Hello,

I look after the flight control lab at a technical college. We want to build one homemade quadcopter with a ring guard, on which students learn to hover and to tune the control. One craft a year is all we need.

It flies indoors over a hard floor, fed through a tether from a 12 V computer supply. The supply has its own switch and current limit and can give 290 W for some seconds. The tether has two 1.5 mm² cores. Students will plug it in, so it must not be possible to connect it the wrong way round. At full power I want 4 N of lift from each rotor.

The craft should weigh no more than 450 g without the tether, and be stored on a shelf 750 mm square with 350 mm of headroom.

Beginners will treat it badly. It has to survive a level drop of 0.25 m. When it drifts into a wall, tilted by up to 5 degrees, the ring must touch before the blades do. A blade that hits something should give way, and we want to change a propeller without tools. The pilot must see at a glance which end is the tail and which side is the left.

Please use the 35 MHz receiver that we have: 68 x 25 x 7 mm in its sleeve, 5 V, with a three-pin plug of 2.54 mm pitch.

Our own workshop will build it. We are model makers with small bench machines and one pair of hands. We have no press, no oven and no moulds for laminating.

Regards,
Flight control lab

## Design

**What the supply and the wall allow**

I start with lift. Four rotors at 4 N give 16 N. I aim for 350 g, which weighs 3.4 N, so hover takes about 0.9 N a rotor and leaves plenty for a beginner's recoveries.

The propeller's size follows from the 290 W. A 150 mm disc needs at least 39 W of ideal power for 4 N (T^1.5/√(2ρA)), or 155 W for four. Propeller, motor and controller together would have to reach 54%, which I don't count on. A 230 mm disc needs 25 W, or 101 W for four, and 35% is enough.

The ring comes next. It can sit at propeller height or at the floor. At propeller height it guards at any tilt, but something must carry it 320 mm out from the centre, and the craft still needs legs. At the floor one ring is both bumper and landing gear, so I take that. Two stock carbon rods, 2 mm by 1 m, close into a hoop of 320 mm radius and weigh 9.6 g together. Their bending strain is 1/320, or 0.3%, and twice that for a short way beside the two joints, where the rods curve out of straight sleeves. A bigger hoop would need a third rod and a third joint.

With motors 185 mm from the centre, a bought 10 x 4.5 inch propeller reaches 312 mm. The blades turn about 135 mm above the hoop, whose outside is at 321 mm, so they would touch a wall at 4 degrees of tilt. That fails the brief. Cut to 230 mm, the tips reach 300 mm and touch only beyond 8 degrees. Neighbouring discs then clear each other by 31 mm.

**Drives**

Full thrust needs about 6,000 rpm and 0.06 N m. An outrunner of 900 rpm a volt gives 0.0106 N m an ampere, so it draws about 6 A. Four draw 24 A, or 288 W. Direct drive does this without gears. The motor is rated for 0.04 N m lasting and 0.06 N m peak, so full power is for seconds only. Hover needs 0.014 N m. Each motor has a 10 A controller on top of its arm, 80 to 126 mm from the centre, where the propeller's wash cools it. Opposite rotors turn the same way and neighbours turn against each other, which gives yaw control without any joint.

**Arms that stay clear of the rotors' speed**

The gyros suffer if an arm resonates at rotor speed, which goes up to 100 Hz. An arm's tip carries about 52 g. A 10 x 1 mm square aluminium tube gives 16 N/mm at 185 mm and 88 Hz, inside the range. A 15 x 1 mm tube is stiff enough but weighs 61 g a beam.

I choose an 18 mm square beam with a 0.6 mm carbon skin. At 42 GPa its second moment of 2,110 mm⁴ gives 3EI/L³ = 42 N/mm and 143 Hz as a plain arm, for 23 g of skin. With the joint at the centre and the plates that bridge it, I expect about 138 Hz sideways and 160 Hz upward. The skin is braided sleeving, pulled over a foam core and wetted out by hand. The core serves as the mould, since the shop has none.

The two beams are halved together, and each notch cuts one skin face and half of both sides. A 0.5 mm aluminium cross plate above and another below bridge the cuts. At 15 mm wide each has 15 x 0.5 x 69 = 518 kN of stretch stiffness, against 454 kN for the skin face. They are anodised, which keeps the aluminium off the carbon.

The motor's screws sit on a 33 mm circle, wider than the beam, so a 1.5 mm phenolic plate carries them. Plates are routed from sheet, cheeks and tubes are sawn, and wire is bent. For one craft nothing justifies tooling.

**Legs**

Four struts of 2 mm spring steel run down at 37 degrees from the arm tips to the hoop. In a drop of 0.25 m each leg takes a quarter of 0.86 J. A free strut, 138 mm long outside its socket, has 0.17 N/mm across it. Without the hoop's help it would splay by 50 mm at about 1,500 MPa, and would probably stay bent. So two 0.5 mm steel ropes tie opposite feet together. I estimate 100 N in a rope for a 0.3 m drop, against 200 N at which it breaks. The strut then carries 100/cos 37° = 125 N. It buckles at about 160 N if its top is clamped and its foot pinned.

Each strut sits in a stainless socket, bedded in resin between two spruce cheeks on the arm's side, and butts on a steel dowel. The resin grips 15 mm of the 3 mm tube, 141 mm², at 0.9 MPa. At the foot a polyurethane hose holds wire and hoop side by side, takes the rope and touches the floor.

**Propellers that let go**

An aluminium collar is fixed to the shaft by two opposed M3 screws. Their heads stand clear of it, and a rubber ring runs from one over the hub to the other. The propeller sits on a short spigot that ends in a cone, so it can tilt off in a strike. A new one goes on by hand.

**Boards and leads**

The main board stands on four nylon posts, turned 45 degrees to the arms, with 8.5 mm beneath it for its parts and the supply splices. The sensor board plugs in on top and your receiver stands on edge beside it. A piezo gyro senses about its long side, so the yaw gyro has a small upright board of its own. A short whip replaces a trailing aerial, which the blades would catch.

One keyed two-pole XT60 connector, rated for 30 A, joins tether and craft, and fits one way only. The craft has the pins and the tether's half only sockets. With a separate plug and socket for plus and minus, the tether's own two ends would also fit each other and short the supply into its current limit. The craft's leads rise to the front arm's left side, where a tie takes the pull. The main board's thin feed has a 1 A fuse. A white light marks the tail and a blue one the nose, and the left arm has a red one on its rear side and another on its front side. With the white and one red alone, both facing rearward, a pilot who looks at the craft's front might see neither. The two red ones share an output in series, with 200 ohms each: (12 - 2 x 2) V / 400 ohms is 20 mA. The blue one uses the front controller's output.

**Building and mending**

The beams come first, then cross plates and motor plates. Each controller is soldered to its motor on the bench, and the pair goes on together. Cheeks and sockets follow, then splices, lights and the board stack. The struts go in with slow glue, so that the hoop can turn their feet level before it sets. The ropes are pulled until the cross stands level, then crimped. Rotation and cut-off are checked with bare shafts. Then the tether is unplugged, the propellers go on, and it is plugged in again last.

For service, four nuts and the plugs free the boards. A controller peels off its tape, but its sleeve has to be cut and its motor, supply and any light leads unsoldered before it comes away. A bent strut has to be broken out of its glue.

**Check against the brief**

- One craft, hand-built without press, oven or moulds: met.
- 12 V, 290 W: not shown. 288 W for the motors and just under 2 W for boards and lights leave nothing to spare, and the 6 A a motor is an estimate. Measure the draw at 4 N a rotor; if it is above 290 W, the propeller or the motor must change.
- 4 N a rotor: to be tested. The motor is at its peak rating, and 25 W ideal from 38 W at the shaft asks a lot of a cut propeller. Each metre of tether also loses 0.56 V at 24 A, so I would keep it below 3 m.
- Tether fits one way only: met by the keyed connector, rated for 30 A against 24 A at full power. The tether's half has no pins, so its contacts can't be plugged into each other.
- 450 g: met by estimate, at 350 g. Each 50 kg/m³ of extra foam density adds 11 g. Weigh it.
- Shelf: met, at 645 mm across the feet and 301 mm to the top of the aerial.
- Drop of 0.25 m: to be tested. The strut's margin against buckling is the thin one.
- Wall at 5 degrees: met, since the blades touch only beyond 8. A hard hit that bends the hoop is untested.
- Strike and change without tools: the change is met, with spares cut to length beforehand; the strike is to be tested.
- Tail and left side: met from behind, by white and red, and from the front, by blue and red. From the side the lights are seen edge-on, and whether they show well enough there is to be tested. Three outputs of 20 mA take 0.72 W, which with 1.2 W for the boards makes 1.92 W.
- Your receiver: fits. The main board carries it on edge, drawn at 68 x 25 x 7 mm, and it gets 5 V through a three-pin plug of 2.54 mm pitch. The short whip costs range at 35 MHz, so test it across the room.

Some weak spots remain. The ring does not keep fingers out of the blades, so their protection is missed as yet. The craft must fly inside a net, with everyone and the supply's switch outside and a door contact that cuts the 12 V. A cord from the cross to the floor, tied along the tether but shorter, must stop it short of the mesh, since a jerk on the tether itself could unplug it in flight. The net's size, the cord's length and its hold on the cross against a jerk have still to be worked out for your room. The model that follows lacks the net with its door contact, the cord and the branch fuses, and all three hold up its release. There is no stop button on the craft, so someone keeps a hand on the supply's switch. The controllers' branches have no fuses and rely on the supply's limit. A short could put 24 A through a 0.5 mm² lead, so each red branch needs a 7.5 A fuse at the plus splice, above its 6 A at full power. This protection is missed too: three branches leave that splice side by side under the board, 1.8 mm apart, and even the 1 A fuse is 3 mm thick, so the branches have still to be laid out anew round their fuses. Two blades pass over an arm twice a turn, which meets the arms' modes between about 4,100 and 4,800 rpm, above hover. Tap the arms before the first flight and watch the gyros there. If they are disturbed, the arms must be stiffened or the gyros' signal filtered before release.

design.py (build123d, millimetres) builds the pieces and their assembly, and ends with product, the parts list, where each made piece names the folder of its shop programs. Its other words: bodies: what moves as one, the first standing still; joins: how the copies of a body hold; joints: a tree, each at 0 in the pose drawn; cables: drawn only; order: each copy with the way it comes from, and how far; show: about six seconds of the product at work; yearly: how many are made in a year; spec: the ratings, loads, sizes and flows of such a product; drives: what moves each axis; balances: it walks, flies, swims or balances. Part 1 of 2:

FILE: design.py
"""Home-built training quadcopter: a carbon cross with four direct drives, on four wire struts and a braced hoop."""
from math import asin, atan, cos, degrees, hypot, pi, radians, sin, sqrt, tan

from build123d import *


# ---- Cross
ARMS = (0, 90, 180, 270)  # front, left, rear, right
MOTOR_R = 185
BEAM_L, BEAM_W, BEAM_CORNER = 406, 18, 1.5
BEAM_WALL = 0.6
BEAM_BOTTOM = 89
BEAM_TOP = BEAM_BOTTOM + BEAM_W
BEAM_Z = BEAM_BOTTOM + BEAM_W / 2
GLUE = 0.15  # bond line
NOTCH_W = BEAM_W + 2 * GLUE  # halving joint
CORE_W, CORE_CORNER = BEAM_W - 2 * BEAM_WALL, BEAM_CORNER - BEAM_WALL
POST_R, POST_HOLE, POST_L = 48, 3.2, 40
HARD_POINT_D, HARD_POINT_BORE = 8, 3.6
HARD_POINT_HOLE = HARD_POINT_D + 2 * GLUE
CROSS_L, CROSS_W, CROSS_T, CROSS_ROOT = 110, 15, 0.5, 2  # bridges the notches
CROSS_BREAK = 0.2  # on the rim that faces away from the beams, which the supply's branches cross
CROSS_TOP = BEAM_TOP + CROSS_T
END_PLATE_T = 0.8
DOWEL_D, DOWEL_L, DOWEL_HOLE, DOWEL_CHAMFER = 2, 8, 2.05, 0.2  # ISO 2338 pins that locate what is glued to an arm's tip

# ---- Motor plate and motor; the motor's heights count from its mounting face
MOUNT_CIRCLE, MOUNT_HOLE = 33, 2.2
PLATE_T, PLATE_LOBE, PLATE_WAIST = 1.5, 5, 11.5
PLATE_OPENING = 8  # under the shaft's end
PLATE_DOWELS, PLATE_DOWEL_OUT = [(-7.5, 0), (7.5, 0)], 1.3  # under the motor's flange
MOTOR_Z = BEAM_TOP + PLATE_T
FLANGE_T, FLANGE_MARGIN = 2, 0.7
BELL_D, BELL_BOTTOM, BELL_RIM, BELL_TOP = 28, 4, 15, 18.5
BELL_CROWN_D, BELL_BEVEL, BELL_LEDGE = 11, 0.8, 0.7
BELL_HUB_D, BELL_WALL = 8, 1
CAN_D = BELL_D - 0.2
CAN_WALL = 1.3  # carries the flux from magnet to magnet
CAN_BORE = CAN_D - 2 * CAN_WALL
VENTS, VENT_D, VENT_R = 4, 4, 9.5
STACK_BOTTOM, STACK_TOP = 7, 12
TUBE_D, TUBE_SHOULDER_D, TUBE_BORE, TUBE_TOP = 9, 11, 6, 15.5
BEARING_D, BEARING_W, BEARING_INNER = 7, 3, 4.3  # 683 bearing
BEARING_SEATS = (2, TUBE_TOP - BEARING_W)
TEETH, STATOR_D, YOKE_D, TOOTH_W, TOOTH_TIP, SLOT_W = 12, 22, 12, 1.8, 0.8, 1.4
COIL_T, COIL_HEAD, COIL_RING = 0.8, 1.8, 1.4
MAGNETS, MAGNET_ARC, AIR_GAP = 14, 20, 0.3
SHAFT_D, SHAFT_ENDS, SHAFT_FLAT, SHAFT_PLAY = 3, (0.3, 28), 0.2, 0.03
CLIP_GROOVE, CLIP_D, CLIP_T, SHIM_T = 2.3, 6, 0.6, 0.2  # DIN 6799 clip
CLIP_Z = BEARING_SEATS[0] - SHIM_T - CLIP_T

# ---- Propeller and its holder
HOLDER_D, HOLDER_H, HOLDER_CHAMFER = 12, 6, 0.4
SPIGOT_D, SPIGOT_H, SPIGOT_LAND, SPIGOT_CONE = 5.85, 3, 1, 20  # in the propeller's 6 mm bore
SPIGOT_TIP = SPIGOT_D - 2 * (SPIGOT_H - SPIGOT_LAND) * tan(radians(SPIGOT_CONE))
HOLDER_SCREW, HOLDER_SCREW_L = 3, 8
SCREW_SEAT = SHAFT_D / 2 - SHAFT_FLAT + HOLDER_SCREW_L
SLEEVE_WALL, SLEEVE_SHANK, SLEEVE_RIM = 0.25, 2.7, 1.5  # how far it covers shank and head; it ends short of the collar, so that the screw's tip bears
SLEEVE_D = HOLDER_SCREW + 2 * SLEEVE_WALL
HUB_D, HUB_H, HUB_BORE = 13, 7, 6
ROOT_D, ROOT_R = 6, 11  # round stub at each blade's root
PROP_D, PROP_PITCH = 230, 114  # 10 x 4.5 inch, shortened
ROOT_ANGLE = 30
# radius, leading edge, trailing edge, thickness, height of the chord line over the hub's middle
BLADE = [(4, 4, -4, 3.4, 0), (15, 6.4, -4.4, 2.7, 0.2), (26, 10.2, -7.6, 2.2, -0.2), (37, 13, -11.2, 2, -0.7),
         (48, 14.6, -13.6, 1.8, -0.9), (59, 15, -14.5, 1.7, -0.8), (70, 14.6, -14.3, 1.5, -0.5), (81, 13.5, -13.3, 1.4, -0.1),
         (92, 11.9, -11.8, 1.3, 0.3), (103, 9.7, -9.8, 1.1, 0.7), (PROP_D / 2, 6.6, -7.3, 1, 1.1)]
BLADE_ANGLES = (35, 41, -1, 110)
RING_CORD, RING_R, RING_BEND, RING_SQUEEZE = 1.5, 7, 1.6, 0.1
HOLDER_Z = MOTOR_Z + BELL_TOP
HUB_Z = HOLDER_Z + HOLDER_H

# ---- Landing gear
HOOP_R, ROD_D, ROD_L = 320, 2, 1000
TUBE_OD, TUBE_ID = 3, 2.2  # hard-drawn tube of the sockets and the hoop sleeves
HOOP_SLEEVE_L, HOOP_SLEEVE_ANGLE = 50, 35
HOOP_EASE = 160  # radius by which the rod leaves the straight sleeve
HOOP_FLAT = HOOP_EASE + sqrt((HOOP_R - HOOP_EASE) ** 2 - (HOOP_SLEEVE_L / 2) ** 2)
HOSE_D, HOSE_BORE, HOSE_L, HOSE_SIDE = 6, 3, 16, 5.5  # it lies that far aside of the arm's middle, toward the strut
HOSE_HOLE, HOSE_HOLE_AT = 3.5, 3.5  # through one wall, for the strut
WIRE_D, WIRE_SPREAD, WIRE_TAIL, WIRE_STRANDS = 0.5, 25, 10.5, 0.56
WIRE_BITE, EYE_L = 0.5, 7  # an eye is drawn that deep into its hose, and closes that far from the hose's middle
LOOP_R = (HOSE_D + WIRE_D) / 2 - WIRE_BITE
HOOP_Z = HOSE_D / 2
FOOT_R = HOOP_R - ROD_D - 0.1
HOSE_R = (HOOP_R + FOOT_R) / 2
WIRE_NECK = HOSE_R - EYE_L
EYE_SIDE = 3.5  # aside of the arm's middle: on the strut's foot, 6 from its end and the hose's
CRIMP_D, CRIMP_BORE, CRIMP_L, CRIMP_AT = 2, 1.1, 8, 6
COVER_D, COVER_BORE, COVER_L = 3, 1.5, 10
STRUT_SLOPE, STRUT_TOP_R, STRUT_BEND, STRUT_FOOT, STRUT_CHAMFER = 37, 187, 4, 9, 0.3
STRUT_SIDE = (BEAM_W + TUBE_OD) / 2 + GLUE
STRUT_L = (FOOT_R - STRUT_TOP_R) / cos(radians(STRUT_SLOPE))
STRUT_TOP_Z = HOOP_Z + (FOOT_R - STRUT_TOP_R) * tan(radians(STRUT_SLOPE))
SOCKET_L = 26
# The mount, on the arm's side: x from the socket's top end down the strut, y across it and upward, z out of the arm
CHEEK_T, CHEEK_GAP = 4, TUBE_OD + 2 * GLUE
LOWER_CHEEK_L, LOWER_CHEEK_W = 15, 8
UPPER_CHEEK_L, UPPER_CHEEK_W, UPPER_CHEEK_AT, UPPER_CHEEK_MITRES = 10, 7, 7.5, (45, -25)
LOWER_CHEEK_PLACE, UPPER_CHEEK_PLACE = (0, -(CHEEK_GAP + LOWER_CHEEK_W) / 2), (UPPER_CHEEK_AT, (CHEEK_GAP + UPPER_CHEEK_W) / 2)
LOWER_CHEEK_DOWELS, UPPER_CHEEK_DOWELS = [(3.5, 1), (10.5, 1)], [(4.5, 0)]  # in each cheek's back
CHEEK_DOWEL_OUT, CHEEK_HOLE_DEPTH = 2, 2.3
STOP_DOWEL_OUT = 3.5  # it crosses the socket's top end, and socket and strut butt on it

# ---- Board stack, in its own frame: x to the right of the stack, y toward the receiver
STACK_TURN = -45
BOARD_Z, BOARD_T = 116, 1.6
BOARD_TOP = BOARD_Z + BOARD_T
BOARD_POST = POST_R / sqrt(2)
BOARD_EAR, BOARD_FRONT, BOARD_SIDE = 5, 26, 36  # radius round a post; the hollow front edge and the other three, from the middle
BOARD_POSTS = [(sx * BOARD_POST, sy * BOARD_POST) for sx in (-1, 1) for sy in (-1, 1)]
PITCH, PIN_W, PIN_HOLE, PIN_TAIL, HEADER_PINS = 2.54, 0.64, 1, 0.8, 5
SOCKET_STRIP_H, PIN_STRIP_H, STRIP_PIN_D, STRIP_PIN_L, STRIP_BARREL_D = 2.2, 1.5, 0.5, 3, 0.9  # low turned-pin strips
HEADERS = [((-8, -19.5), 0), ((12, -19.5), 0), ((33.5, 3), 90)]  # place and turn of each pin strip
HEADER_HOLES = [(x + s * cos(radians(turn)), y + s * sin(radians(turn))) for (x, y), turn in HEADERS
                for s in ((k - (HEADER_PINS - 1) / 2) * PITCH for k in range(HEADER_PINS))]
SENSOR_L, SENSOR_W, SENSOR_AT, SENSOR_CORNER = 52, 40, (10, -2), 1.5
SENSOR_Z = BOARD_TOP + SOCKET_STRIP_H + PIN_STRIP_H
SENSOR_TOP = SENSOR_Z + BOARD_T
RECEIVER_PADS = [(33.5, -14 + k * PITCH) for k in range(3)]
GYRO_BOARD_L, GYRO_BOARD_H, GYRO_BOARD_T, GYRO_BOARD_CORNER = 16.5, 10, 1, 0.5  # stands upright and carries the yaw gyro
GYRO_BOARD_AT, GYRO_BOARD_END = (28, 6.3), 5.5  # its back and the middle of its header; from there to its near end
GYRO_PINS, GYRO_PIN_BACK, GYRO_PIN_TAIL = 4, 1.5, 3  # angled header of 2.54 mm pitch
GYRO_HOLES = [((k - (GYRO_PINS - 1) / 2) * PITCH, GYRO_PIN_BACK + PITCH) for k in range(GYRO_PINS)]
GYRO_HEADER_AT = (GYRO_BOARD_AT[0] + GYRO_BOARD_T + PITCH / 2, GYRO_BOARD_AT[1])
GYRO_HEADER_HOLES = [(GYRO_HEADER_AT[0], GYRO_HEADER_AT[1] + s) for s, _ in GYRO_HOLES]
PAD_L, PAD_W, PAD_T, PAD_CORNER, PAD_AT = 40, 14, 5, 1, (8, 9)
RECEIVER_L, RECEIVER_T, RECEIVER_H, RECEIVER_Y, SHRINK_T = 68, 7, 25, 25.5, 0.3
RECEIVER_BOARD_L, RECEIVER_BOARD_T = 56, 1
PLUG_L, PLUG_PIN_L, PLUG_AT = 14, 6, (26, 7)  # three-pin servo plug: its mouth along the receiver, and its height there
TIE_W, TIE_T, TIE_HEAD = 2.5, 1, (5, 4.6, 3.4)
RECEIVER_TIES, SENSOR_TIE = (-15, 21), 2
SLOT_L, SLOT_T = 4.4, 1.6
SENSOR_BACK = SENSOR_AT[1] + SENSOR_W / 2
TIE_SLOTS = [(x, RECEIVER_Y + s * (RECEIVER_T + TIE_T) / 2) for x in RECEIVER_TIES for s in (-1, 1)] + [(SENSOR_TIE, SENSOR_BACK + TIE_T / 2)]
AERIAL_AT, AERIAL_D, AERIAL_L, AERIAL_TAIL, AERIAL_HOLE = (-29, -29), 0.6, 185, 3, 0.8
AERIAL_CURL, AERIAL_END = 3, 2  # turns the cut end inward, away from eyes
AERIAL_SLEEVE_D, AERIAL_SLEEVE_BORE, AERIAL_SLEEVE_L = 3.7, 0.5, 32
CONTACT_GRIP = 0.04  # of plugs and connectors
SH_PITCH, SH_DEPTH, SH_H, SH_OUT = 1, 4.3, 2.9, 2  # JST SH plugs
BUS_SOCKETS = [(33.5, 16), (-33.5, 16), (-33.5, -16), (33.5, -16)]  # under the board, one for each arm
FEED_SOCKET = (-33, 0)

# ---- Controllers, lights and supply
ESC_R, ESC_L, ESC_W, ESC_H, ESC_PINCH = 103, 46, 17, 6.4, 5
ESC_BOARD_L, ESC_BOARD_W, ESC_BOARD_T, ESC_BOARD_Z = 44, ESC_W - 2 * SHRINK_T + CONTACT_GRIP, 1, 2.2
TAIL_LIGHT_D, TAIL_LIGHT_Z = 5, 101
PORT_LIGHT_D, PORT_LIGHT_R, PORT_LIGHT_Z = 8, 179, 98
PORT_LIGHT_FRONT_R = 163  # the one that faces forward, inward of the strut's mount
SPLICE_D, SPLICE_L, SPLICE_R, SPLICE_SIDE = 5, 16, 24, 3.5
SPLICE_Z = CROSS_TOP + SPLICE_D / 2
FUSE_D, FUSE_L, FUSE_AT, FUSE_TURN = 3, 8, (-37.5, -0.5), 155  # in a red sleeve beyond the plus splice
LEAD_TIE_R, LEAD_D, BRANCH_D, BRANCH_SIDE = 32, 2.6, 1.5, 5.8  # supply leads and their branches
LIE_Z = CROSS_TOP + 1  # of leads that lie on the cross
CONNECTOR_W, CONNECTOR_H, CONNECTOR_KEY, CONNECTOR_WALL, CONNECTOR_PLAY = 16, 8, 2.5, 1, 0.1  # XT60, lying flat
CONNECTOR_PIN, CONNECTOR_DEPTH, CRAFT_END_L, TETHER_END_L = 3.5, 8, 24, 16
POLES = (-3.6, 3.6)  # plus and minus, from the connector's middle
CONNECTOR_AT, CONNECTOR_TURN = (200, 16.3), 3  # where plug meets socket on the floor, and their heading

# ---- Fasteners: thread, head diameter, head height, nut across flats, nut height (ISO 7045, ISO 4032)
M2, M3 = (2, 4, 1.6, 4, 1.6), (3, 5.6, 2.4, 5.5, 2.4)
MOTOR_SCREW_L, LOCK_NUT_H = 8, 2.2  # ISO 10511

UP = (Align.CENTER, Align.CENTER, Align.MIN)
DOWN = (Align.CENTER, Align.CENTER, Align.MAX)
ALONG = (Align.MIN, Align.CENTER, Align.CENTER)
MOUNT_HOLES = [(MOUNT_CIRCLE / 2 * cos(radians(a + 45)), MOUNT_CIRCLE / 2 * sin(radians(a + 45))) for a in ARMS]

# On the front arm: the mount, and the inner end of each dowel, whose z points out of the beam
MOUNT = Pos(STRUT_TOP_R, -BEAM_W / 2, STRUT_TOP_Z) * Rot(0, STRUT_SLOPE, 0) * Rot(90, 0, 0)
DOWELS = [*(Pos(MOTOR_R + x, y, BEAM_TOP + PLATE_DOWEL_OUT - DOWEL_L) for x, y in PLATE_DOWELS),
          *(MOUNT * Pos(*LOWER_CHEEK_PLACE) * Pos(x, y, CHEEK_DOWEL_OUT - DOWEL_L) for x, y in LOWER_CHEEK_DOWELS),
          *(MOUNT * Pos(*UPPER_CHEEK_PLACE) * Pos(x, y, CHEEK_DOWEL_OUT - DOWEL_L) for x, y in UPPER_CHEEK_DOWELS),
          MOUNT * Pos(-DOWEL_D / 2, 0, STOP_DOWEL_OUT - DOWEL_L)]
BEAM_DOWELS = [Rot(0, 0, a) * Pos(0, 0, -BEAM_Z) * at for a in ARMS[::2] for at in DOWELS]  # from a beam's middle


def tube(outside, bore, length, start=0.0):
    """A length of tube along z."""
    with BuildPart() as piece:
        with BuildSketch(Plane.XY.offset(start)):
            Circle(outside / 2)
            Circle(bore / 2, mode=Mode.SUBTRACT)
        extrude(amount=length)
    return piece.part


def lobed_outline(corner, lobe, waists):
    """Four round lobes at (+-corner, +-corner), joined by hollow arcs that pass the middle at the waists (+x, +y, -x, -y).
    Returns the arcs, anticlockwise, as (start, middle, end)."""
    turned = lambda x, y, k: (x * cos(k * pi / 2) - y * sin(k * pi / 2), x * sin(k * pi / 2) + y * cos(k * pi / 2))
    hollows = []
    for k, waist in enumerate(waists):
        radius = ((waist - corner) ** 2 + corner ** 2 - lobe ** 2) / (2 * (lobe + corner - waist))
        share = lobe / (lobe + radius)
        x, y = corner + (waist + radius - corner) * share, corner * (1 - share)
        hollows.append((turned(x, -y, k), turned(waist, 0, k), turned(x, y, k)))
    tip = corner + lobe / sqrt(2)
    return [arc for k in range(4) for arc in (hollows[k], (hollows[k][2], turned(tip, tip, k), hollows[(k + 1) % 4][0]))]


PLATE_OUTLINE = lobed_outline(MOUNT_HOLES[0][0], PLATE_LOBE, [PLATE_WAIST] * 4)
FLANGE_OUTLINE = lobed_outline(MOUNT_HOLES[0][0], PLATE_LOBE - FLANGE_MARGIN, [PLATE_WAIST - FLANGE_MARGIN] * 4)
BOARD_OUTLINE = lobed_outline(BOARD_POST, BOARD_EAR, [BOARD_SIDE] * 3 + [BOARD_FRONT])


# ---- Cross
def beam(notch, skin):
    """The core of a beam or its skin, with the notch opening UP or DOWN."""
    with BuildPart() as piece:
        with BuildSketch(Plane.YZ):
            if skin:
                RectangleRounded(BEAM_W, BEAM_W, BEAM_CORNER)
            RectangleRounded(CORE_W, CORE_W, CORE_CORNER, mode=Mode.SUBTRACT if skin else Mode.ADD)
        extrude(amount=BEAM_L / 2, both=True)
        Box(NOTCH_W, 2 * BEAM_W, BEAM_W, align=notch, mode=Mode.SUBTRACT)
        with Locations((-POST_R, 0), (POST_R, 0)):
            Hole((POST_HOLE if skin else HARD_POINT_HOLE) / 2)
        with Locations(*BEAM_DOWELS):
            Cylinder(DOWEL_HOLE / 2, DOWEL_L, align=UP, mode=Mode.SUBTRACT)
    return piece.part


# A skin is dry carbon braid, pushed open, slipped over its core, pulled tight to 27 degrees and wetted with epoxy there.
# Its tows are parted round the dowels and round waxed pins in the hard points; once it has gelled, a knife trims it to the core's
#   ends and notch. This is hand work at the beam's step of assembly; the skin is drawn cured and without its weave
# At 42 GPa an arm's stiffness is 39 N/mm sideways and 52 upward: its first modes, 138 and 160 Hz, lie above the rotors' 100 Hz.
def make_beam_skin():
    return beam(UP, skin=True)


def make_side_beam_skin():
    return beam(DOWN, skin=True)


def make_beam_core():
    return beam(UP, skin=False)


def make_side_beam_core():
    return beam(DOWN, skin=False)


def make_dowel():
    with BuildPart() as dowel:
        Cylinder(DOWEL_D / 2, DOWEL_L, align=UP)
        chamfer(dowel.edges().filter_by(GeomType.CIRCLE), DOWEL_CHAMFER)
    return dowel.part


def make_hard_point():
    # set in epoxy, it keeps a post's nut from crushing the beam
    return tube(HARD_POINT_D, HARD_POINT_BORE, CORE_W, -CORE_W / 2)


def make_cross_plate():
    with BuildPart() as plate:
        with BuildSketch() as outline:
            SlotOverall(CROSS_L, CROSS_W)
            SlotOverall(CROSS_L, CROSS_W, rotation=90)
            fillet([v for v in outline.vertices() if hypot(v.X, v.Y) < CROSS_W], CROSS_ROOT)
            with PolarLocations(POST_R, len(ARMS)):
                Circle(POST_HOLE / 2, mode=Mode.SUBTRACT)
        extrude(amount=CROSS_T)
        chamfer(plate.faces().sort_by(Axis.Z)[-1].outer_wire().edges(), CROSS_BREAK)
    return plate.part


def make_end_plate():
    # closes the rear and the front arm, so that tail and nose light are glued to laminate and not to foam
    with BuildPart() as plate:
        with BuildSketch():
            RectangleRounded(BEAM_W, BEAM_W, BEAM_CORNER)
        extrude(amount=END_PLATE_T)
    return plate.part


def make_motor_plate():
    with BuildPart() as plate:
        with BuildSketch():
            with BuildLine():
                for arc in PLATE_OUTLINE:
                    ThreePointArc(*arc)
            make_face()
            Circle(PLATE_OPENING / 2, mode=Mode.SUBTRACT)
            with Locations(*MOUNT_HOLES):
                Circle(MOUNT_HOLE / 2, mode=Mode.SUBTRACT)
            with Locations(*PLATE_DOWELS):
                Circle(DOWEL_HOLE / 2, mode=Mode.SUBTRACT)
        extrude(amount=PLATE_T)
    return plate.part


# ---- Landing gear
def make_lower_cheek():
    with BuildPart() as cheek:
        Box(LOWER_CHEEK_L, LOWER_CHEEK_W, CHEEK_T, align=ALONG)
        with Locations(*[(x, y, -CHEEK_T / 2) for x, y in LOWER_CHEEK_DOWELS]):
            Cylinder(DOWEL_HOLE / 2, CHEEK_HOLE_DEPTH, align=UP, mode=Mode.SUBTRACT)
    return cheek.part


def make_upper_cheek():
    first, last = (UPPER_CHEEK_W / 2 * tan(radians(m)) for m in UPPER_CHEEK_MITRES)
    with BuildPart() as cheek:
        with BuildSketch():
            Polygon((-first, -UPPER_CHEEK_W / 2), (UPPER_CHEEK_L - last, -UPPER_CHEEK_W / 2),
                    (UPPER_CHEEK_L + last, UPPER_CHEEK_W / 2), (first, UPPER_CHEEK_W / 2), align=None)
        extrude(amount=CHEEK_T / 2, both=True)
        with Locations(*[(x, y, -CHEEK_T / 2) for x, y in UPPER_CHEEK_DOWELS]):
            Cylinder(DOWEL_HOLE / 2, CHEEK_HOLE_DEPTH, align=UP, mode=Mode.SUBTRACT)
    return cheek.part


def make_strut_socket():
    return tube(TUBE_OD, TUBE_ID, SOCKET_L)


def make_socket_bed():
    # Resin fills the slot between the cheeks, and holds the roughened socket all round, on 140 mm2.
    # A drop of 0.3 m shears that face with 0.9 MPa, and pries at its end with 2 MPa.
    with BuildPart() as bed:
        Box(LOWER_CHEEK_L, CHEEK_GAP, CHEEK_T, align=(Align.MIN, Align.CENTER, Align.MIN))
        with BuildSketch(Plane.YZ):
            with Locations((0, STRUT_SIDE - BEAM_W / 2)):
                Circle(TUBE_OD / 2)
        extrude(amount=LOWER_CHEEK_L, mode=Mode.SUBTRACT)
    return bed.part


def make_strut():
    with BuildPart() as strut:
        with BuildLine():
            FilletPolyline((0, 0), (STRUT_L, 0), (STRUT_L, STRUT_BEND + STRUT_FOOT), radius=STRUT_BEND)
        with BuildSketch(Plane.YZ):
            Circle(ROD_D / 2)
        sweep()
        chamfer([face.edge() for face in strut.faces().filter_by(GeomType.PLANE)], STRUT_CHAMFER)
    return strut.part


def make_hoop_rod():
    # a straight rod, sprung into half of the hoop; its ends lie straight in the sleeves, which it loads to 170 MPa
    ease = asin(HOOP_SLEEVE_L / 2 / (HOOP_R - HOOP_EASE))
    end = (ROD_L - 2 * HOOP_EASE * ease - HOOP_R * (pi - 2 * ease)) / 2
    x, y = HOOP_R * cos(ease), HOOP_R * sin(ease)
    with BuildPart() as rod:
        with BuildLine():
            Line((HOOP_FLAT, HOOP_SLEEVE_L / 2 - end), (HOOP_FLAT, HOOP_SLEEVE_L / 2))
            RadiusArc((HOOP_FLAT, HOOP_SLEEVE_L / 2), (x, y), -HOOP_EASE)
            ThreePointArc((x, y), (0, HOOP_R), (-x, y))
            RadiusArc((-x, y), (-HOOP_FLAT, HOOP_SLEEVE_L / 2), -HOOP_EASE)
            Line((-HOOP_FLAT, HOOP_SLEEVE_L / 2), (-HOOP_FLAT, HOOP_SLEEVE_L / 2 - end))
        with BuildSketch(Plane((HOOP_FLAT, HOOP_SLEEVE_L / 2 - end, 0), z_dir=(0, 1, 0))):
            Circle(ROD_D / 2)
        sweep()
    return rod.part


def make_hoop_sleeve():
    return tube(TUBE_OD, TUBE_ID, HOOP_SLEEVE_L, -HOOP_SLEEVE_L / 2)


def make_foot_hose():
    with BuildPart() as hose:
        add(tube(HOSE_D, HOSE_BORE, HOSE_L, -HOSE_L / 2))
        with BuildSketch(Plane.YZ):
            with Locations((0, HOSE_HOLE_AT)):
                Circle(HOSE_HOLE / 2)
        extrude(amount=-HOSE_D, mode=Mode.SUBTRACT)
    return hose.part


def make_bracing_wire():
    # Each end takes a round turn about a foot hose and is pulled tight before it is crimped: it bites in, and the hose meets the floor.
    # The long strand lies off the middle, so that two ropes can cross. A drop of 0.3 m loads it with 100 N, of the 200 N that break it.
    y, turns = WIRE_STRANDS / 2, 1.5 + WIRE_SPREAD / 180
    height = turns * WIRE_STRANDS
    coil = Pos(HOSE_R, 0, -height / 2) * Rot(0, 0, 90 + WIRE_SPREAD) * Helix(WIRE_STRANDS, height, LOOP_R, lefthand=True)
    with BuildLine() as end:
        Line((0, y), (WIRE_NECK, y))
        Spline((WIRE_NECK, y), coil @ 0, tangents=((1, 0), coil % 0))
        add(coil)
        Spline(coil @ 1, (WIRE_NECK, -y), tangents=(coil % 1, (-1, 0)))
        Line((WIRE_NECK, -y), (WIRE_NECK - WIRE_TAIL, -y))
    with BuildPart() as wire:
        with BuildSketch(Plane((0, y, 0), z_dir=(1, 0, 0))):
            Circle(WIRE_D / 2)
        sweep(path=end.wire())
        mirror(about=Plane.YZ)
    return wire.part


def make_wire_crimp():
    # drawn as cut, before it is squeezed flat on both strands
    return tube(CRIMP_D, CRIMP_BORE, CRIMP_L, -CRIMP_L / 2)


def make_wire_sleeve():
    # covers the crimp and the wire's cut end; drawn unstretched
    return tube(COVER_D, COVER_BORE, COVER_L, -COVER_L / 2)


# ---- Motor, a bought unit
def make_motor_base():
    with BuildPart() as base:
        with BuildSketch():
            with BuildLine():
                for arc in FLANGE_OUTLINE:
                    ThreePointArc(*arc)
            make_face()
            with Locations(*MOUNT_HOLES):
                Circle(MOUNT_HOLE / 2, mode=Mode.SUBTRACT)
        extrude(amount=FLANGE_T)
        Cylinder(TUBE_SHOULDER_D / 2, STACK_BOTTOM, align=UP)
        Cylinder(TUBE_D / 2, TUBE_TOP, align=UP)
        Cylinder(TUBE_BORE / 2, TUBE_TOP, align=UP, mode=Mode.SUBTRACT)
        Cylinder(BEARING_D / 2, BEARING_SEATS[0] + BEARING_W, align=UP, mode=Mode.SUBTRACT)
        with Locations((0, 0, BEARING_SEATS[1])):
            Cylinder(BEARING_D / 2, BEARING_W, align=UP, mode=Mode.SUBTRACT)
    return base.part


def make_motor_stator():
    with BuildPart() as stator:
        with BuildSketch(Plane.XY.offset(STACK_BOTTOM)):
            Circle(STATOR_D / 2)
            Circle(STATOR_D / 2 - TOOTH_TIP, mode=Mode.SUBTRACT)
            with PolarLocations(STATOR_D / 2, TEETH, 180 / TEETH):
                Rectangle(4 * TOOTH_TIP, SLOT_W, mode=Mode.SUBTRACT)
            with PolarLocations(0, TEETH):
                Rectangle((STATOR_D - TOOTH_TIP) / 2, TOOTH_W, align=(Align.MIN, Align.CENTER))
            Circle(YOKE_D / 2)
            Circle(TUBE_D / 2, mode=Mode.SUBTRACT)
        extrude(amount=STACK_TOP - STACK_BOTTOM)
    return stator.part


def make_motor_winding():
    stack, inner, outer = STACK_TOP - STACK_BOTTOM, YOKE_D / 2 + 0.5, STATOR_D / 2 - TOOTH_TIP - 0.3
    with BuildPart() as winding:
        with BuildSketch(*[Plane(Rot(0, 0, k * 360 / TEETH) * Plane.YZ.offset(inner).location) for k in range(TEETH)]):
            with Locations((0, STACK_BOTTOM + stack / 2)):
                SlotOverall(stack + 2 * COIL_HEAD, TOOTH_W + 2 * COIL_T, rotation=90)
                Rectangle(TOOTH_W, stack, mode=Mode.SUBTRACT)
        extrude(amount=outer - inner)
        with BuildSketch(Plane.XY.offset(STACK_BOTTOM - COIL_HEAD - COIL_RING)):  # the coils' ends, laid round to the three leads
            Circle(outer - 0.6)
            Circle(inner + 0.6, mode=Mode.SUBTRACT)
        extrude(amount=COIL_RING + 0.3)
    return winding.part


def make_motor_bearing_outer():
    return tube(BEARING_D, BEARING_INNER + 0.2, BEARING_W)


def make_motor_bearing_inner():
    return tube(BEARING_INNER, SHAFT_D, BEARING_W)


def make_motor_bell():
    r, hub = BELL_D / 2, BELL_HUB_D / 2
    with BuildPart() as bell:
        with BuildSketch(Plane.XZ):
            Polygon((r - BELL_WALL, STACK_TOP), (r, STACK_TOP), (r, BELL_RIM - BELL_BEVEL), (r - BELL_BEVEL, BELL_RIM),
                    (r - BELL_BEVEL - BELL_LEDGE, BELL_RIM), (BELL_CROWN_D / 2, BELL_TOP), (SHAFT_D / 2, BELL_TOP), (SHAFT_D / 2, TUBE_TOP),
                    (BEARING_INNER / 2, TUBE_TOP), (hub, BELL_TOP - BELL_WALL), (BELL_CROWN_D / 2, BELL_TOP - BELL_WALL),
                    (r - BELL_WALL, BELL_RIM - 1.2 * BELL_WALL), align=None)
        revolve(axis=Axis.Z)
        with PolarLocations(VENT_R, VENTS):
            Hole(VENT_D / 2)
    return bell.part


def make_motor_can():
    return tube(CAN_D, CAN_BORE, STACK_TOP - STACK_BOTTOM, STACK_BOTTOM)


def make_motor_ring():
    with BuildPart() as ring:
        add(tube(BELL_D, BELL_D - 3 * BELL_WALL, STACK_BOTTOM - BELL_BOTTOM, BELL_BOTTOM))
        chamfer(ring.edges().group_by(Axis.Z)[0].sort_by(SortBy.LENGTH)[-1], 0.8)
    return ring.part


def make_motor_magnet():
    with BuildPart() as magnet:
        with BuildSketch(Plane.XZ):
            with Locations((STATOR_D / 2 + AIR_GAP, STACK_BOTTOM)):
                Rectangle((CAN_BORE - STATOR_D) / 2 - AIR_GAP, STACK_TOP - STACK_BOTTOM, align=(Align.MIN, Align.MIN))
        revolve(axis=Axis.Z, revolution_arc=MAGNET_ARC)
    return magnet.part


def make_motor_shaft():
    with BuildPart() as shaft:
        with Locations((0, 0, SHAFT_ENDS[0])):
            Cylinder(SHAFT_D / 2, SHAFT_ENDS[1] - SHAFT_ENDS[0], align=UP)
        chamfer(shaft.edges().filter_by(GeomType.CIRCLE), 0.3)
        add(tube(SHAFT_D + 1, SHAFT_D - SHAFT_PLAY, SHAFT_ENDS[1], BELL_TOP), mode=Mode.SUBTRACT)  # slide fit in the holder
        add(tube(SHAFT_D + 1, CLIP_GROOVE, CLIP_T + 0.05, CLIP_Z - 0.05), mode=Mode.SUBTRACT)
        with Locations((0, 0, BELL_TOP + HOLDER_H / 2)):
            with PolarLocations(SHAFT_D / 2 - SHAFT_FLAT, 2, 90):  # flats for the holder's screws
                Box(1, SHAFT_D, HOLDER_SCREW + 0.6, align=ALONG, mode=Mode.SUBTRACT)
    return shaft.part


def make_motor_shim():
    return tube(BEARING_INNER, SHAFT_D, SHIM_T, CLIP_Z + CLIP_T)


def make_motor_clip():
    with BuildPart() as clip:
        add(tube(CLIP_D, CLIP_GROOVE, CLIP_T, CLIP_Z))
        Box(CLIP_D, 0.85 * CLIP_GROOVE, 4 * BEARING_W, align=ALONG, mode=Mode.SUBTRACT)
    return clip.part


# ---- Propeller
def make_propeller_holder():
    # the spigot's short land centres the propeller, and its cone lets it tilt off in a strike
    with BuildPart() as holder:
        Cylinder(HOLDER_D / 2, HOLDER_H, align=UP)
        chamfer(holder.edges().filter_by(GeomType.CIRCLE), HOLDER_CHAMFER)
        Cylinder(SPIGOT_D / 2, HOLDER_H + SPIGOT_LAND, align=UP)
        with Locations((0, 0, HOLDER_H + SPIGOT_LAND)):
            Cone(SPIGOT_D / 2, SPIGOT_TIP / 2, SPIGOT_H - SPIGOT_LAND, align=UP)
        Hole(SHAFT_D / 2)
        chamfer(holder.edges().group_by(Axis.Z)[0].sort_by(SortBy.LENGTH)[0], HOLDER_CHAMFER)
        with Locations((0, 0, HOLDER_H / 2)):
            Cylinder(HOLDER_SCREW / 2, 2 * HOLDER_D, rotation=(90, 0, 0), mode=Mode.SUBTRACT)  # M3, both sides
    return holder.part


def make_screw_sleeve():
    # Thin tubing, shrunk over a screw's shank and the rim of its head; z = 0 is the head's underside.
    # It keeps the thread from cutting the rubber ring, and leaves the ring a square shoulder of 1.3 mm to lie behind.
    shank, head = HOLDER_SCREW / 2, M3[1] / 2
    with BuildPart() as sleeve:
        with BuildSketch(Plane.XZ):
            Polygon((shank, -SLEEVE_SHANK), (SLEEVE_D / 2, -SLEEVE_SHANK), (SLEEVE_D / 2, -SLEEVE_WALL), (head + SLEEVE_WALL, -SLEEVE_WALL),
                    (head + SLEEVE_WALL, SLEEVE_RIM), (head, SLEEVE_RIM), (head, 0), (shank, 0), align=None)
        revolve(axis=Axis.Z)
    return sleeve.part


def make_propeller_ccw():
    with BuildPart() as blade:
        for r, lead, trail, thick, lift in BLADE:
            slope = min(atan(PROP_PITCH / (2 * pi * r)), radians(ROOT_ANGLE))
            camber = 0.025 * max(lead - trail - 8, 0)
            at = lambda part, up: (lead - part * (lead - trail) - up * sin(slope),
                                   HUB_H / 2 + lift + (lead - part * (lead - trail)) * tan(slope) + up * cos(slope))
            stations = ((0.7, 0.33), (0.3, 0.5), (0.07, 0.33))  # part of the chord, half thickness there
            with BuildSketch(Plane.YZ.offset(r)):
                with BuildLine():
                    upper = [at(p, 4 * camber * p * (1 - p) + h * thick) for p, h in stations]
                    lower = [at(p, 4 * camber * p * (1 - p) - h * thick) for p, h in stations[::-1]]
                    Spline(at(1, 0.15), *upper, at(0, 0), *lower, at(1, -0.15))
                    Line(at(1, -0.15), at(1, 0.15))
                make_face()
        loft()
    with BuildPart() as roots:
        with Locations((0, 0, HUB_H / 2)):
            Cylinder(ROOT_D / 2, 2 * ROOT_R, rotation=(0, 90, 0))
        fillet(roots.edges().filter_by(GeomType.CIRCLE), 1)
    with BuildPart() as propeller:
        Cylinder(HUB_D / 2, HUB_H, align=UP)
        chamfer(propeller.edges().group_by(Axis.Z)[-1], 0.4)
        add(roots.part)
        with PolarLocations(0, 2):
            add(blade.part)
        Hole(HUB_BORE / 2)
    return propeller.part


def make_propeller_cw():
    with BuildPart() as propeller:
        add(make_propeller_ccw())
        mirror(about=Plane.XZ, mode=Mode.REPLACE)
    return propeller.part


def make_propeller_ring():
    # A ring of 13 x 2, drawn stretched to 1.75 times its length: under one screw, twice over the hub and under the other screw.
    # It presses the hub on the holder with 32 N against 4 N of thrust, and passes 0.1 N m before its strands meet the blade roots.
    # Its loops lie against the collar, wholly below the rims of the screws' heads; were they to walk outward, its pull would bring them back.
    x = (SLEEVE_D + RING_CORD) / 2 - RING_SQUEEZE
    y, low, high = RING_R, HOLDER_H / 2, HOLDER_H + HUB_H + RING_CORD / 2 - RING_SQUEEZE
    with BuildPart() as ring:
        with BuildLine():
            for side in (-1, 1):
                FilletPolyline((side * x, -y, low), (side * x, -y, high), (side * x, y, high), (side * x, y, low), radius=RING_BEND)
                ThreePointArc((-x, side * y, low), (0, side * y, low - x), (x, side * y, low))
        with BuildSketch(Plane((x, y, low))):
            Circle(RING_CORD / 2)
        sweep()
    return ring.part


# ---- Boards
def make_main_board():
    with BuildPart() as board:
        with BuildSketch():
            with BuildLine():
                for arc in BOARD_OUTLINE:
                    ThreePointArc(*arc)
            make_face()
            with Locations(*BOARD_POSTS):
                Circle(POST_HOLE / 2, mode=Mode.SUBTRACT)
            with Locations(*HEADER_HOLES):
                Circle(PIN_HOLE / 2, mode=Mode.SUBTRACT)
            with Locations(AERIAL_AT):
                Circle(AERIAL_HOLE / 2, mode=Mode.SUBTRACT)
            with Locations(*TIE_SLOTS):
                SlotOverall(SLOT_L, SLOT_T, mode=Mode.SUBTRACT)
        extrude(amount=BOARD_T)
    return board.part


def make_sensor_board():
    with BuildPart() as board:
        with BuildSketch():
            with Locations(SENSOR_AT):
                RectangleRounded(SENSOR_L, SENSOR_W, SENSOR_CORNER)
            with Locations(*HEADER_HOLES, *RECEIVER_PADS, *GYRO_HEADER_HOLES):
                Circle(PIN_HOLE / 2, mode=Mode.SUBTRACT)
        extrude(amount=BOARD_T)
    return board.part


def make_gyro_board():
    # its edge y = 0 stands on the sensor board, and the header's bar squares it there
    with BuildPart() as board:
        with BuildSketch():
            with Locations((-GYRO_BOARD_END, 0)):
                RectangleRounded(GYRO_BOARD_L, GYRO_BOARD_H, GYRO_BOARD_CORNER, align=(Align.MIN, Align.MIN))
            with Locations(*GYRO_HOLES):
                Circle(PIN_HOLE / 2, mode=Mode.SUBTRACT)
        extrude(amount=GYRO_BOARD_T)
    return board.part


def make_gyro_header_pin():
    # z = 0 is the gyro board's face; its long end is clipped under the sensor board
    with BuildPart() as pin:
        with Locations((0, PIN_W / 2, (PITCH + PIN_W) / 2)):
            corner = (Align.CENTER, Align.MAX, Align.MAX)
            Box(PIN_W, PIN_W, (PITCH + PIN_W) / 2 + GYRO_PIN_TAIL, align=corner)
            Box(PIN_W, PIN_W / 2 + GYRO_PIN_BACK + PITCH + BOARD_T + PIN_TAIL, PIN_W, align=corner)
    return pin.part


def make_gyro_header_bar():
    with BuildPart() as bar:
        Box(GYRO_PINS * PITCH, PITCH, PITCH, align=(Align.CENTER, Align.MIN, Align.MIN))
        with Locations(*GYRO_HOLES):
            add(make_gyro_header_pin(), mode=Mode.SUBTRACT)
    return bar.part


def make_sensor_pad():
    # squeezed by a quarter, it bears the sensor board's free edge against the tie; drawn unsqueezed
    with BuildPart() as pad:
        with BuildSketch():
            RectangleRounded(PAD_L, PAD_W, PAD_CORNER)
        extrude(amount=PAD_T)
    return pad.part


def make_socket_strip():
    # 2.54 mm pitch; z = 0 is the face that it turns to the pin strip
    with BuildPart() as strip:
        with GridLocations(PITCH, 0, HEADER_PINS, 1):
            Box(PITCH, PITCH, SOCKET_STRIP_H, align=DOWN)
            Cylinder(STRIP_BARREL_D / 2, SOCKET_STRIP_H + BOARD_T + PIN_TAIL, align=DOWN)
            Hole((STRIP_PIN_D - CONTACT_GRIP) / 2, STRIP_PIN_L + 0.5)
    return strip.part


def make_pin_strip():
    # five separate pins in a nylon body, drawn as one solid
    with BuildPart() as strip:
        with GridLocations(PITCH, 0, HEADER_PINS, 1):
            Box(PITCH, PITCH, PIN_STRIP_H, align=UP)
            Cylinder(STRIP_PIN_D / 2, STRIP_PIN_L, align=DOWN)
            Cylinder(STRIP_BARREL_D / 2, PIN_STRIP_H + BOARD_T + PIN_TAIL, align=UP)
    return strip.part


def sh_socket(poles):
    """JST SH side-entry socket, hanging under z = 0 with its mouth toward +x."""
    with BuildPart() as socket:
        Box(SH_DEPTH, poles * SH_PITCH + 2, SH_H, align=DOWN)
        with Locations((-SH_DEPTH / 2 + 1, 0, -SH_H / 2)):
            Box(SH_DEPTH, poles * SH_PITCH + 0.8, SH_H - 1, align=ALONG, mode=Mode.SUBTRACT)
    return socket.part


def sh_plug(poles):
    with BuildPart() as plug:
        with Locations((-SH_DEPTH / 2 + 1, 0, -SH_H / 2)):
            Box(SH_DEPTH - 1, poles * SH_PITCH + 0.8 + CONTACT_GRIP, SH_H - 1 + CONTACT_GRIP, align=ALONG)
        with Locations((SH_DEPTH / 2, 0, -SH_H / 2)):
            Box(SH_OUT, poles * SH_PITCH + 2, SH_H - 0.4, align=ALONG)
    return plug.part


def make_bus_socket():
    return sh_socket(3)


def make_bus_plug():
    return sh_plug(3)


def make_feed_socket():
    return sh_socket(2)


def make_feed_plug():
    return sh_plug(2)


def make_receiver_sleeve():
    with BuildPart() as sleeve:
        with BuildSketch(Plane.YZ):
            with Locations((0, RECEIVER_H / 2)):
                RectangleRounded(RECEIVER_T, RECEIVER_H, 1.3)
                RectangleRounded(RECEIVER_T - 2 * SHRINK_T, RECEIVER_H - 2 * SHRINK_T, 1, mode=Mode.SUBTRACT)
        extrude(amount=RECEIVER_L / 2, both=True)
    return sleeve.part


RECEIVER_FACE = Plane.XZ.offset(-1)  # the side of its board that carries the parts
RECEIVER_START = 1 - RECEIVER_L / 2


def make_receiver_board():
    with BuildPart() as board:
        with BuildSketch(RECEIVER_FACE):
            with Locations((RECEIVER_START, RECEIVER_H / 2)):
                Rectangle(RECEIVER_BOARD_L, RECEIVER_H - 2 * SHRINK_T, align=(Align.MIN, Align.CENTER))
        extrude(amount=-RECEIVER_BOARD_T)
    return board.part


def make_receiver_chips():
    # place along and up the board, length, width, height
    chips = [(8, 13, 7, 7, 1.4), (-4, 18, 6, 4, 1.6), (-24, 9, 5, 4, 1.6), (17, 17, 4, 5, 1.4), (-11, 7, 8, 6, 4), (PLUG_AT[0] - 4, PLUG_AT[1], 8, 3 * PITCH, 3.6)]
    with BuildPart() as parts:
        for x, z, length, width, height in chips:
            with BuildSketch(RECEIVER_FACE):
                with Locations((x, z)):
                    Rectangle(length, width)
            extrude(amount=height)
        with Locations(*[(PLUG_AT[0], -1, PLUG_AT[1] + k * PITCH) for k in (-1, 0, 1)]):
            Box(PLUG_PIN_L, PIN_W, PIN_W, align=ALONG)
    return parts.part


def make_receiver_cans():
    # crystal and the cans of the tuned coils
    with BuildPart() as cans:
        with BuildSketch(RECEIVER_FACE):
            with Locations((14, 22.3)):
                SlotOverall(10, 3)
            with Locations((-23, 19), (-28.5, 15), (-3, 10)):
                RectangleRounded(4, 4, 0.5)
        extrude(amount=3.5)
    return cans.part


def make_receiver_plug():
    with BuildPart() as plug:
        Box(PLUG_L, PITCH, 3 * PITCH, align=ALONG)
        chamfer(plug.edges().filter_by(Axis.X).group_by(Axis.Y)[0], 0.5)  # key
        with Locations(*[(0, 0, k * PITCH) for k in (-1, 0, 1)]):
            Box(PLUG_PIN_L + 1, PIN_W - CONTACT_GRIP, PIN_W - CONTACT_GRIP, align=ALONG, mode=Mode.SUBTRACT)
    return plug.part


def cable_tie(inside, head):
    """A tie drawn shut round the outline "inside" (y, z), with its head standing on the point "head"."""
    with BuildPart() as tie:
        with BuildSketch(Plane.YZ):
            Polygon(*inside, align=None)
            offset(amount=TIE_T)
            Polygon(*inside, align=None, mode=Mode.SUBTRACT)
        extrude(amount=TIE_W / 2, both=True)
        with BuildSketch(Plane.XY.offset(head[1])):
            with Locations((0, head[0])):
                RectangleRounded(TIE_HEAD[1], TIE_HEAD[0], 1)
        extrude(amount=TIE_HEAD[2] * head[2])
    return tie.part


def make_receiver_tie():
    y, top = RECEIVER_T / 2, BOARD_T + RECEIVER_H
    return cable_tie([(-y, 0), (y, 0), (y, top), (-y, top)], (-y + 1.5, top, 1))


def make_sensor_tie():
    front, edge, top = -BOARD_FRONT - 0.15, SENSOR_AT[1] - SENSOR_W / 2, SENSOR_TOP - BOARD_Z
    return cable_tie([(front, 0), (SENSOR_BACK, 0), (SENSOR_BACK, top), (edge, top), (front, BOARD_T)], (front + 1.5, 0, -1))


def make_aerial():
    with BuildPart() as aerial:
        with BuildLine(Plane.XZ):
            Line((0, 0), (0, AERIAL_L))
            ThreePointArc((0, AERIAL_L), (AERIAL_CURL, AERIAL_L + AERIAL_CURL), (AERIAL_CURL, AERIAL_L - AERIAL_CURL))
            Line((AERIAL_CURL, AERIAL_L - AERIAL_CURL), (AERIAL_CURL - AERIAL_END, AERIAL_L - AERIAL_CURL))
        with BuildSketch():
            Circle(AERIAL_D / 2)
        sweep()
    return aerial.part


def make_aerial_sleeve():
    return tube(AERIAL_SLEEVE_D, AERIAL_SLEEVE_BORE, AERIAL_SLEEVE_L)


# ---- Controllers, lights and supply
def make_controller_sleeve():
    with BuildPart() as sleeve:
        for wall, mode in ((0, Mode.ADD), (SHRINK_T, Mode.SUBTRACT)):
            for x, shrunk in ((-ESC_L / 2, 1), (ESC_PINCH - ESC_L / 2, 0), (ESC_L / 2 - ESC_PINCH, 0), (ESC_L / 2, 1)):
                with BuildSketch(Plane.YZ.offset(x)):
                    with Locations((0, ESC_H / 2)):
                        RectangleRounded(ESC_W - shrunk - 2 * wall, ESC_H - 1.6 * shrunk - 2 * wall, 2 - wall)
            loft(ruled=True, mode=mode)
    return sleeve.part


def make_controller_board():
    # the shrunk sleeve lies tight on its edges, and closes in over its cut corners
    with BuildPart() as board:
        with BuildSketch(Plane.XY.offset(ESC_BOARD_Z)):
            end, straight, y = ESC_BOARD_L / 2, ESC_L / 2 - ESC_PINCH, ESC_BOARD_W / 2
            half = [(end, 0.5 - y), (end, y - 0.5), (straight, y), (-straight, y)]
            Polygon(*half, *[(-a, -b) for a, b in half], align=None)
        extrude(amount=ESC_BOARD_T)
    return board.part


def make_controller_chips():
    top = ESC_BOARD_Z + ESC_BOARD_T
    with BuildPart() as chips:
        with Locations((8, 0, ESC_BOARD_Z)):
            with GridLocations(6.5, 6, 3, 2):  # three half bridges
                Box(5, 4.5, ESC_BOARD_Z - SHRINK_T, align=DOWN)
        with Locations((5, 0, top)):  # processor
            Box(7, 7, 1.2, align=UP)
        with Locations((-11, 0, top)):  # supply capacitor
            Box(7.3, 4.3, ESC_H - SHRINK_T - top, align=UP)
    return chips.part


def lamp(d):
    """An LED on z = 0, its legs bent flat to both sides and sleeved, since carbon conducts."""
    with BuildPart() as led:
        Cylinder(d / 2, 1.1 * d + 3, align=UP)
        fillet(led.edges().group_by(Axis.Z)[-1], d / 2 - 0.1)
        Cylinder(d / 2 + 0.4, 1, align=UP)
        Box(d + 4, 0.9, 0.9, align=UP)
    return led.part


def make_tail_light():
    return lamp(TAIL_LIGHT_D)


def make_nose_light():
    return lamp(TAIL_LIGHT_D)


def make_port_light():
    return lamp(PORT_LIGHT_D)


def make_splice():
    with BuildPart() as splice:
        with BuildSketch(Plane.YZ):
            RectangleRounded(SPLICE_D + 1, SPLICE_D, 1.8)
        extrude(amount=SPLICE_L / 2, both=True)
    return splice.part


def make_feed_fuse():
    # its own leg is crimped in the plus splice, so that no thin lead lies before it
    with BuildPart() as fuse:
        Cylinder(FUSE_D / 2, FUSE_L, rotation=(0, 90, 0))
        fillet(fuse.edges().filter_by(GeomType.CIRCLE), 0.8)
    return fuse.part


def make_lead_tie():
    # Strain relief: binds two branches to the front arm's top, and the two supply leads aslant to its left side,
    # which is the tether's side of both bracing wires
    half, bottom = BEAM_W / 2, -BEAM_W / 2 - CROSS_T
    y, top = BRANCH_SIDE + BRANCH_D / 2, LIE_Z + BRANCH_D / 2 - BEAM_Z
    return cable_tie([(-half, bottom), (half, bottom), (half + LEAD_D, -2 * LEAD_D), (half + LEAD_D, 2 * LEAD_D), (half, half),
                      (y, top), (-y, top), (-half, half)], (-half / 2, bottom, -1))


def keyed_outline(inset=0.0):
    """The connector's outline, smaller all round by the inset; two bevelled corners let it fit one way only."""
    x, y = CONNECTOR_H / 2 - inset, CONNECTOR_W / 2 - inset
    return [(-x, -y), (x, -y), (x, y - CONNECTOR_KEY), (x - CONNECTOR_KEY, y), (CONNECTOR_KEY - x, y), (-x, y - CONNECTOR_KEY)]


def make_craft_plug():
    # two pins in a shroud, with its mouth on z = 0
    with BuildPart() as plug:
        with BuildSketch():
            Polygon(*keyed_outline(), align=None)
        extrude(amount=-CRAFT_END_L)
        with BuildSketch():
            Polygon(*keyed_outline(CONNECTOR_WALL), align=None)
        extrude(amount=-CONNECTOR_DEPTH, mode=Mode.SUBTRACT)
        with Locations(*[(0, y, -CONNECTOR_DEPTH) for y in POLES]):
            Cylinder(CONNECTOR_PIN / 2, CONNECTOR_DEPTH - 1, align=UP)
    return plug.part


def make_tether_socket():
    # both live contacts lie inside its nose, which enters the shroud
    nose = CONNECTOR_DEPTH - 0.5
    with BuildPart() as socket:
        with BuildSketch():
            Polygon(*keyed_outline(), align=None)
        extrude(amount=-TETHER_END_L)
        with BuildSketch():
            Polygon(*keyed_outline(CONNECTOR_WALL + CONNECTOR_PLAY), align=None)
        extrude(amount=nose)
        with Locations(*[(0, y, nose) for y in POLES]):
            Cylinder((CONNECTOR_PIN - CONTACT_GRIP) / 2, CONNECTOR_DEPTH, align=DOWN, mode=Mode.SUBTRACT)
    return socket.part


# ---- Fasteners
def pan_screw(size, length):
    d, head, high = size[:3]
    with BuildPart() as screw:
        Cylinder(head / 2, high, align=UP)
        fillet(screw.edges().group_by(Axis.Z)[-1], 0.55 * high)
        Cylinder(d / 2, length, align=DOWN)
        chamfer(screw.edges().group_by(Axis.Z)[0], 0.12 * d)
        with Locations((0, 0, high)):
            with PolarLocations(0, 2, 0, 180):
                Box(0.9 * d, 0.22 * d, 0.6 * high, align=DOWN, mode=Mode.SUBTRACT)
    return screw.part


def nut(size):
    with BuildPart() as piece:
        with BuildSketch():
            RegularPolygon(size[3] / 2, 6, major_radius=False)
            Circle(size[0] / 2, mode=Mode.SUBTRACT)
        extrude(amount=size[4])
    return piece.part

def make_motor_screw():
    return pan_screw(M2, MOTOR_SCREW_L)


def make_motor_nut():
    with BuildPart() as lock_nut:
        add(nut(M2))
        add(tube(M2[3] - 0.4, M2[0], LOCK_NUT_H))  # crown with the nylon insert
    return lock_nut.part


def make_holder_screw():
    return pan_screw(M3, HOLDER_SCREW_L)


def make_post():
    return pan_screw(M3, POST_L)


def make_post_nut():
    return nut(M3)


# ---- Places
X_AXIS = Rot(0, 90, 0)  # lays a piece's z along +x
arms = [Rot(0, 0, a) for a in ARMS]
beams = [arm * Pos(0, 0, BEAM_Z) for arm in arms[:2]]
mounts = [arm * MOUNT for arm in arms]
motors = [arm * Pos(MOTOR_R, 0, MOTOR_Z) for arm in arms]
rotors = [motor * Rot(0, 0, blade - a) for motor, blade, a in zip(motors, BLADE_ANGLES, ARMS)]
holders = [rotor * Pos(0, 0, BELL_TOP) for rotor in rotors]
holder_screws = [holder * Rot(0, 0, a) * Pos(SCREW_SEAT, 0, HOLDER_H / 2) * X_AXIS for holder in holders for a in (90, 270)]
struts = [arm * Pos(STRUT_TOP_R, -STRUT_SIDE, STRUT_TOP_Z) * Rot(0, STRUT_SLOPE, 0) for arm in arms]
hoop_halves = [Pos(0, 0, HOOP_Z) * Rot(0, 0, HOOP_SLEEVE_ANGLE + a) for a in (0, 180)]
braces = [arm * Pos(0, 0, HOOP_Z) * Rot(0, 0, -degrees(atan(EYE_SIDE / HOSE_R))) for arm in arms]
crimps = [at * Pos(WIRE_NECK - CRIMP_AT, 0) * X_AXIS for at in braces]
stack = Rot(0, 0, STACK_TURN)
strips = [stack * Pos(x, y, BOARD_TOP + SOCKET_STRIP_H) * Rot(0, 0, turn) for (x, y), turn in HEADERS]
gyro_board = stack * Pos(*GYRO_BOARD_AT, SENSOR_TOP) * Rot(0, 0, 90) * Rot(90, 0, 0)
gyro_header = gyro_board * Pos(0, 0, GYRO_BOARD_T)
receiver = stack * Pos(0, RECEIVER_Y, BOARD_TOP)
receiver_plug = receiver * Pos(PLUG_AT[0], -1, PLUG_AT[1])
bus_sockets = [stack * Pos(x, y, BOARD_Z) * Rot(0, 0, 180 * (x < 0)) for x, y in BUS_SOCKETS]
feed_socket = stack * Pos(*FEED_SOCKET, BOARD_Z) * Rot(0, 0, 180)
feed_fuse = Pos(*FUSE_AT, CROSS_TOP + FUSE_D / 2) * Rot(0, 0, FUSE_TURN)
controllers = [arm * Pos(ESC_R, 0, BEAM_TOP) for arm in arms]
coupling = Pos(*CONNECTOR_AT, CONNECTOR_H / 2) * Rot(0, 0, CONNECTOR_TURN)
poles = [coupling * Pos(0, y) for y in POLES]

if __name__ == "__main__":
    dowel, bed, hard_point, cross_plate, motor_plate = make_dowel(), make_socket_bed(), make_hard_point(), make_cross_plate(), make_motor_plate()
    lower_cheek, upper_cheek, socket, strut = make_lower_cheek(), make_upper_cheek(), make_strut_socket(), make_strut()
    rod, hoop_sleeve, hose, wire, wire_sleeve = make_hoop_rod(), make_hoop_sleeve(), make_foot_hose(), make_bracing_wire(), make_wire_sleeve()
    base, stator, winding, outer, inner = make_motor_base(), make_motor_stator(), make_motor_winding(), make_motor_bearing_outer(), make_motor_bearing_inner()
    bell, can, end_ring, magnet, shaft = make_motor_bell(), make_motor_can(), make_motor_ring(), make_motor_magnet(), make_motor_shaft()
    shim, clip, motor_screw, motor_nut = make_motor_shim(), make_motor_clip(), make_motor_screw(), make_motor_nut()
    holder, holder_screw, screw_sleeve, ring = make_propeller_holder(), make_holder_screw(), make_screw_sleeve(), make_propeller_ring()
    ccw, cw, post, post_nut, pin_strip = make_propeller_ccw(), make_propeller_cw(), make_post(), make_post_nut(), make_pin_strip()
    esc_sleeve, esc_board, esc_chips = make_controller_sleeve(), make_controller_board(), make_controller_chips()
    bus_socket, bus_plug, receiver_tie = make_bus_socket(), make_bus_plug(), make_receiver_tie()
    crimp, splice, socket_strip, gyro_pin = make_wire_crimp(), make_splice(), make_socket_strip(), make_gyro_header_pin()
    end_plate, port_light = make_end_plate(), make_port_light()
    assembly = Compound(children=[
        beams[0] * make_beam_skin(),  # Beam skin-1
        beams[0] * make_beam_core(),  # Beam core-1
        beams[1] * make_side_beam_skin(),  # Side beam skin-1
        beams[1] * make_side_beam_core(),  # Side beam core-1
        *[arm * at * dowel for arm in arms for at in DOWELS],  # Dowel
        *[arm * Pos(POST_R, 0, BEAM_Z) * hard_point for arm in arms],  # Hard point
        *[Pos(0, 0, z) * Rot(over, 0, 0) * cross_plate for z, over in ((BEAM_TOP, 0), (BEAM_BOTTOM, 180))],  # Cross plate
        *[arm * Pos(BEAM_L / 2, 0, BEAM_Z) * X_AXIS * end_plate for arm in (arms[2], arms[0])],  # End plate
        *[at * Pos(0, 0, -PLATE_T) * motor_plate for at in motors],  # Motor plate
        *[at * Pos(*LOWER_CHEEK_PLACE, CHEEK_T / 2) * lower_cheek for at in mounts],  # Lower cheek
        *[at * Pos(*UPPER_CHEEK_PLACE, CHEEK_T / 2) * upper_cheek for at in mounts],  # Upper cheek
        *[at * bed for at in mounts],  # Socket bed
        *[at * X_AXIS * socket for at in struts],  # Strut socket
        *[at * strut for at in struts],  # Strut
        *[at * rod for at in hoop_halves],  # Hoop rod
        *[at * Pos(HOOP_FLAT, 0) * Rot(90, 0, 0) * hoop_sleeve for at in hoop_halves],  # Hoop sleeve
        *[arm * Pos(HOSE_R, -HOSE_SIDE, HOOP_Z) * Rot(0, STRUT_SLOPE, 0) * Rot(90, 0, 0) * hose for arm in arms],  # Foot hose
        *[at * Rot(roll, 0, 0) * wire for at, roll in zip(braces, (90, -90))],  # Bracing wire
        *[at * crimp for at in crimps],  # Wire crimp
        *[at * wire_sleeve for at in crimps],  # Wire sleeve
        *[at * base for at in motors],  # Motor base
        *[at * stator for at in motors],  # Motor stator
        *[at * winding for at in motors],  # Motor winding
        *[at * Pos(0, 0, z) * outer for at in motors for z in BEARING_SEATS],  # Motor bearing outer
        *[at * Pos(0, 0, z) * inner for at in rotors for z in BEARING_SEATS],  # Motor bearing inner
        *[at * bell for at in rotors],  # Motor bell
        *[at * can for at in rotors],  # Motor can
        *[at * end_ring for at in rotors],  # Motor ring
        *[at * Rot(0, 0, k * 360 / MAGNETS) * magnet for at in rotors for k in range(MAGNETS)],  # Motor magnet
        *[at * shaft for at in rotors],  # Motor shaft
        *[at * shim for at in rotors],  # Motor shim
        *[at * clip for at in rotors],  # Motor clip
        *[at * Pos(x, y, FLANGE_T) * motor_screw for at in motors for x, y in MOUNT_HOLES],  # Motor screw
        *[at * Pos(x, y, -PLATE_T) * Rot(180, 0, 90) * motor_nut for at in motors for x, y in MOUNT_HOLES],  # Motor nut
        *[at * holder for at in holders],  # Propeller holder
        *[at * holder_screw for at in holder_screws],  # Holder screw
        *[at * screw_sleeve for at in holder_screws],  # Screw sleeve
        *[at * Pos(0, 0, HOLDER_H) * ccw for at in holders[0::2]],  # Propeller CCW
        *[at * Pos(0, 0, HOLDER_H) * cw for at in holders[1::2]],  # Propeller CW
        *[at * ring for at in holders],  # Propeller ring
        *[at * esc_sleeve for at in controllers],  # Controller sleeve
        *[at * esc_board for at in controllers],  # Controller board
        *[at * esc_chips for at in controllers],  # Controller chips
        *[arm * Pos(POST_R, 0, BEAM_BOTTOM - CROSS_T) * Rot(180, 0, 0) * post for arm in arms],  # Post
        *[arm * Pos(POST_R, 0, z) * post_nut for z in (CROSS_TOP, BOARD_Z - M3[4], BOARD_TOP) for arm in arms],  # Post nut
        stack * Pos(0, 0, BOARD_Z) * make_main_board(),  # Main board-1
        stack * Pos(0, 0, SENSOR_Z) * make_sensor_board(),  # Sensor board-1
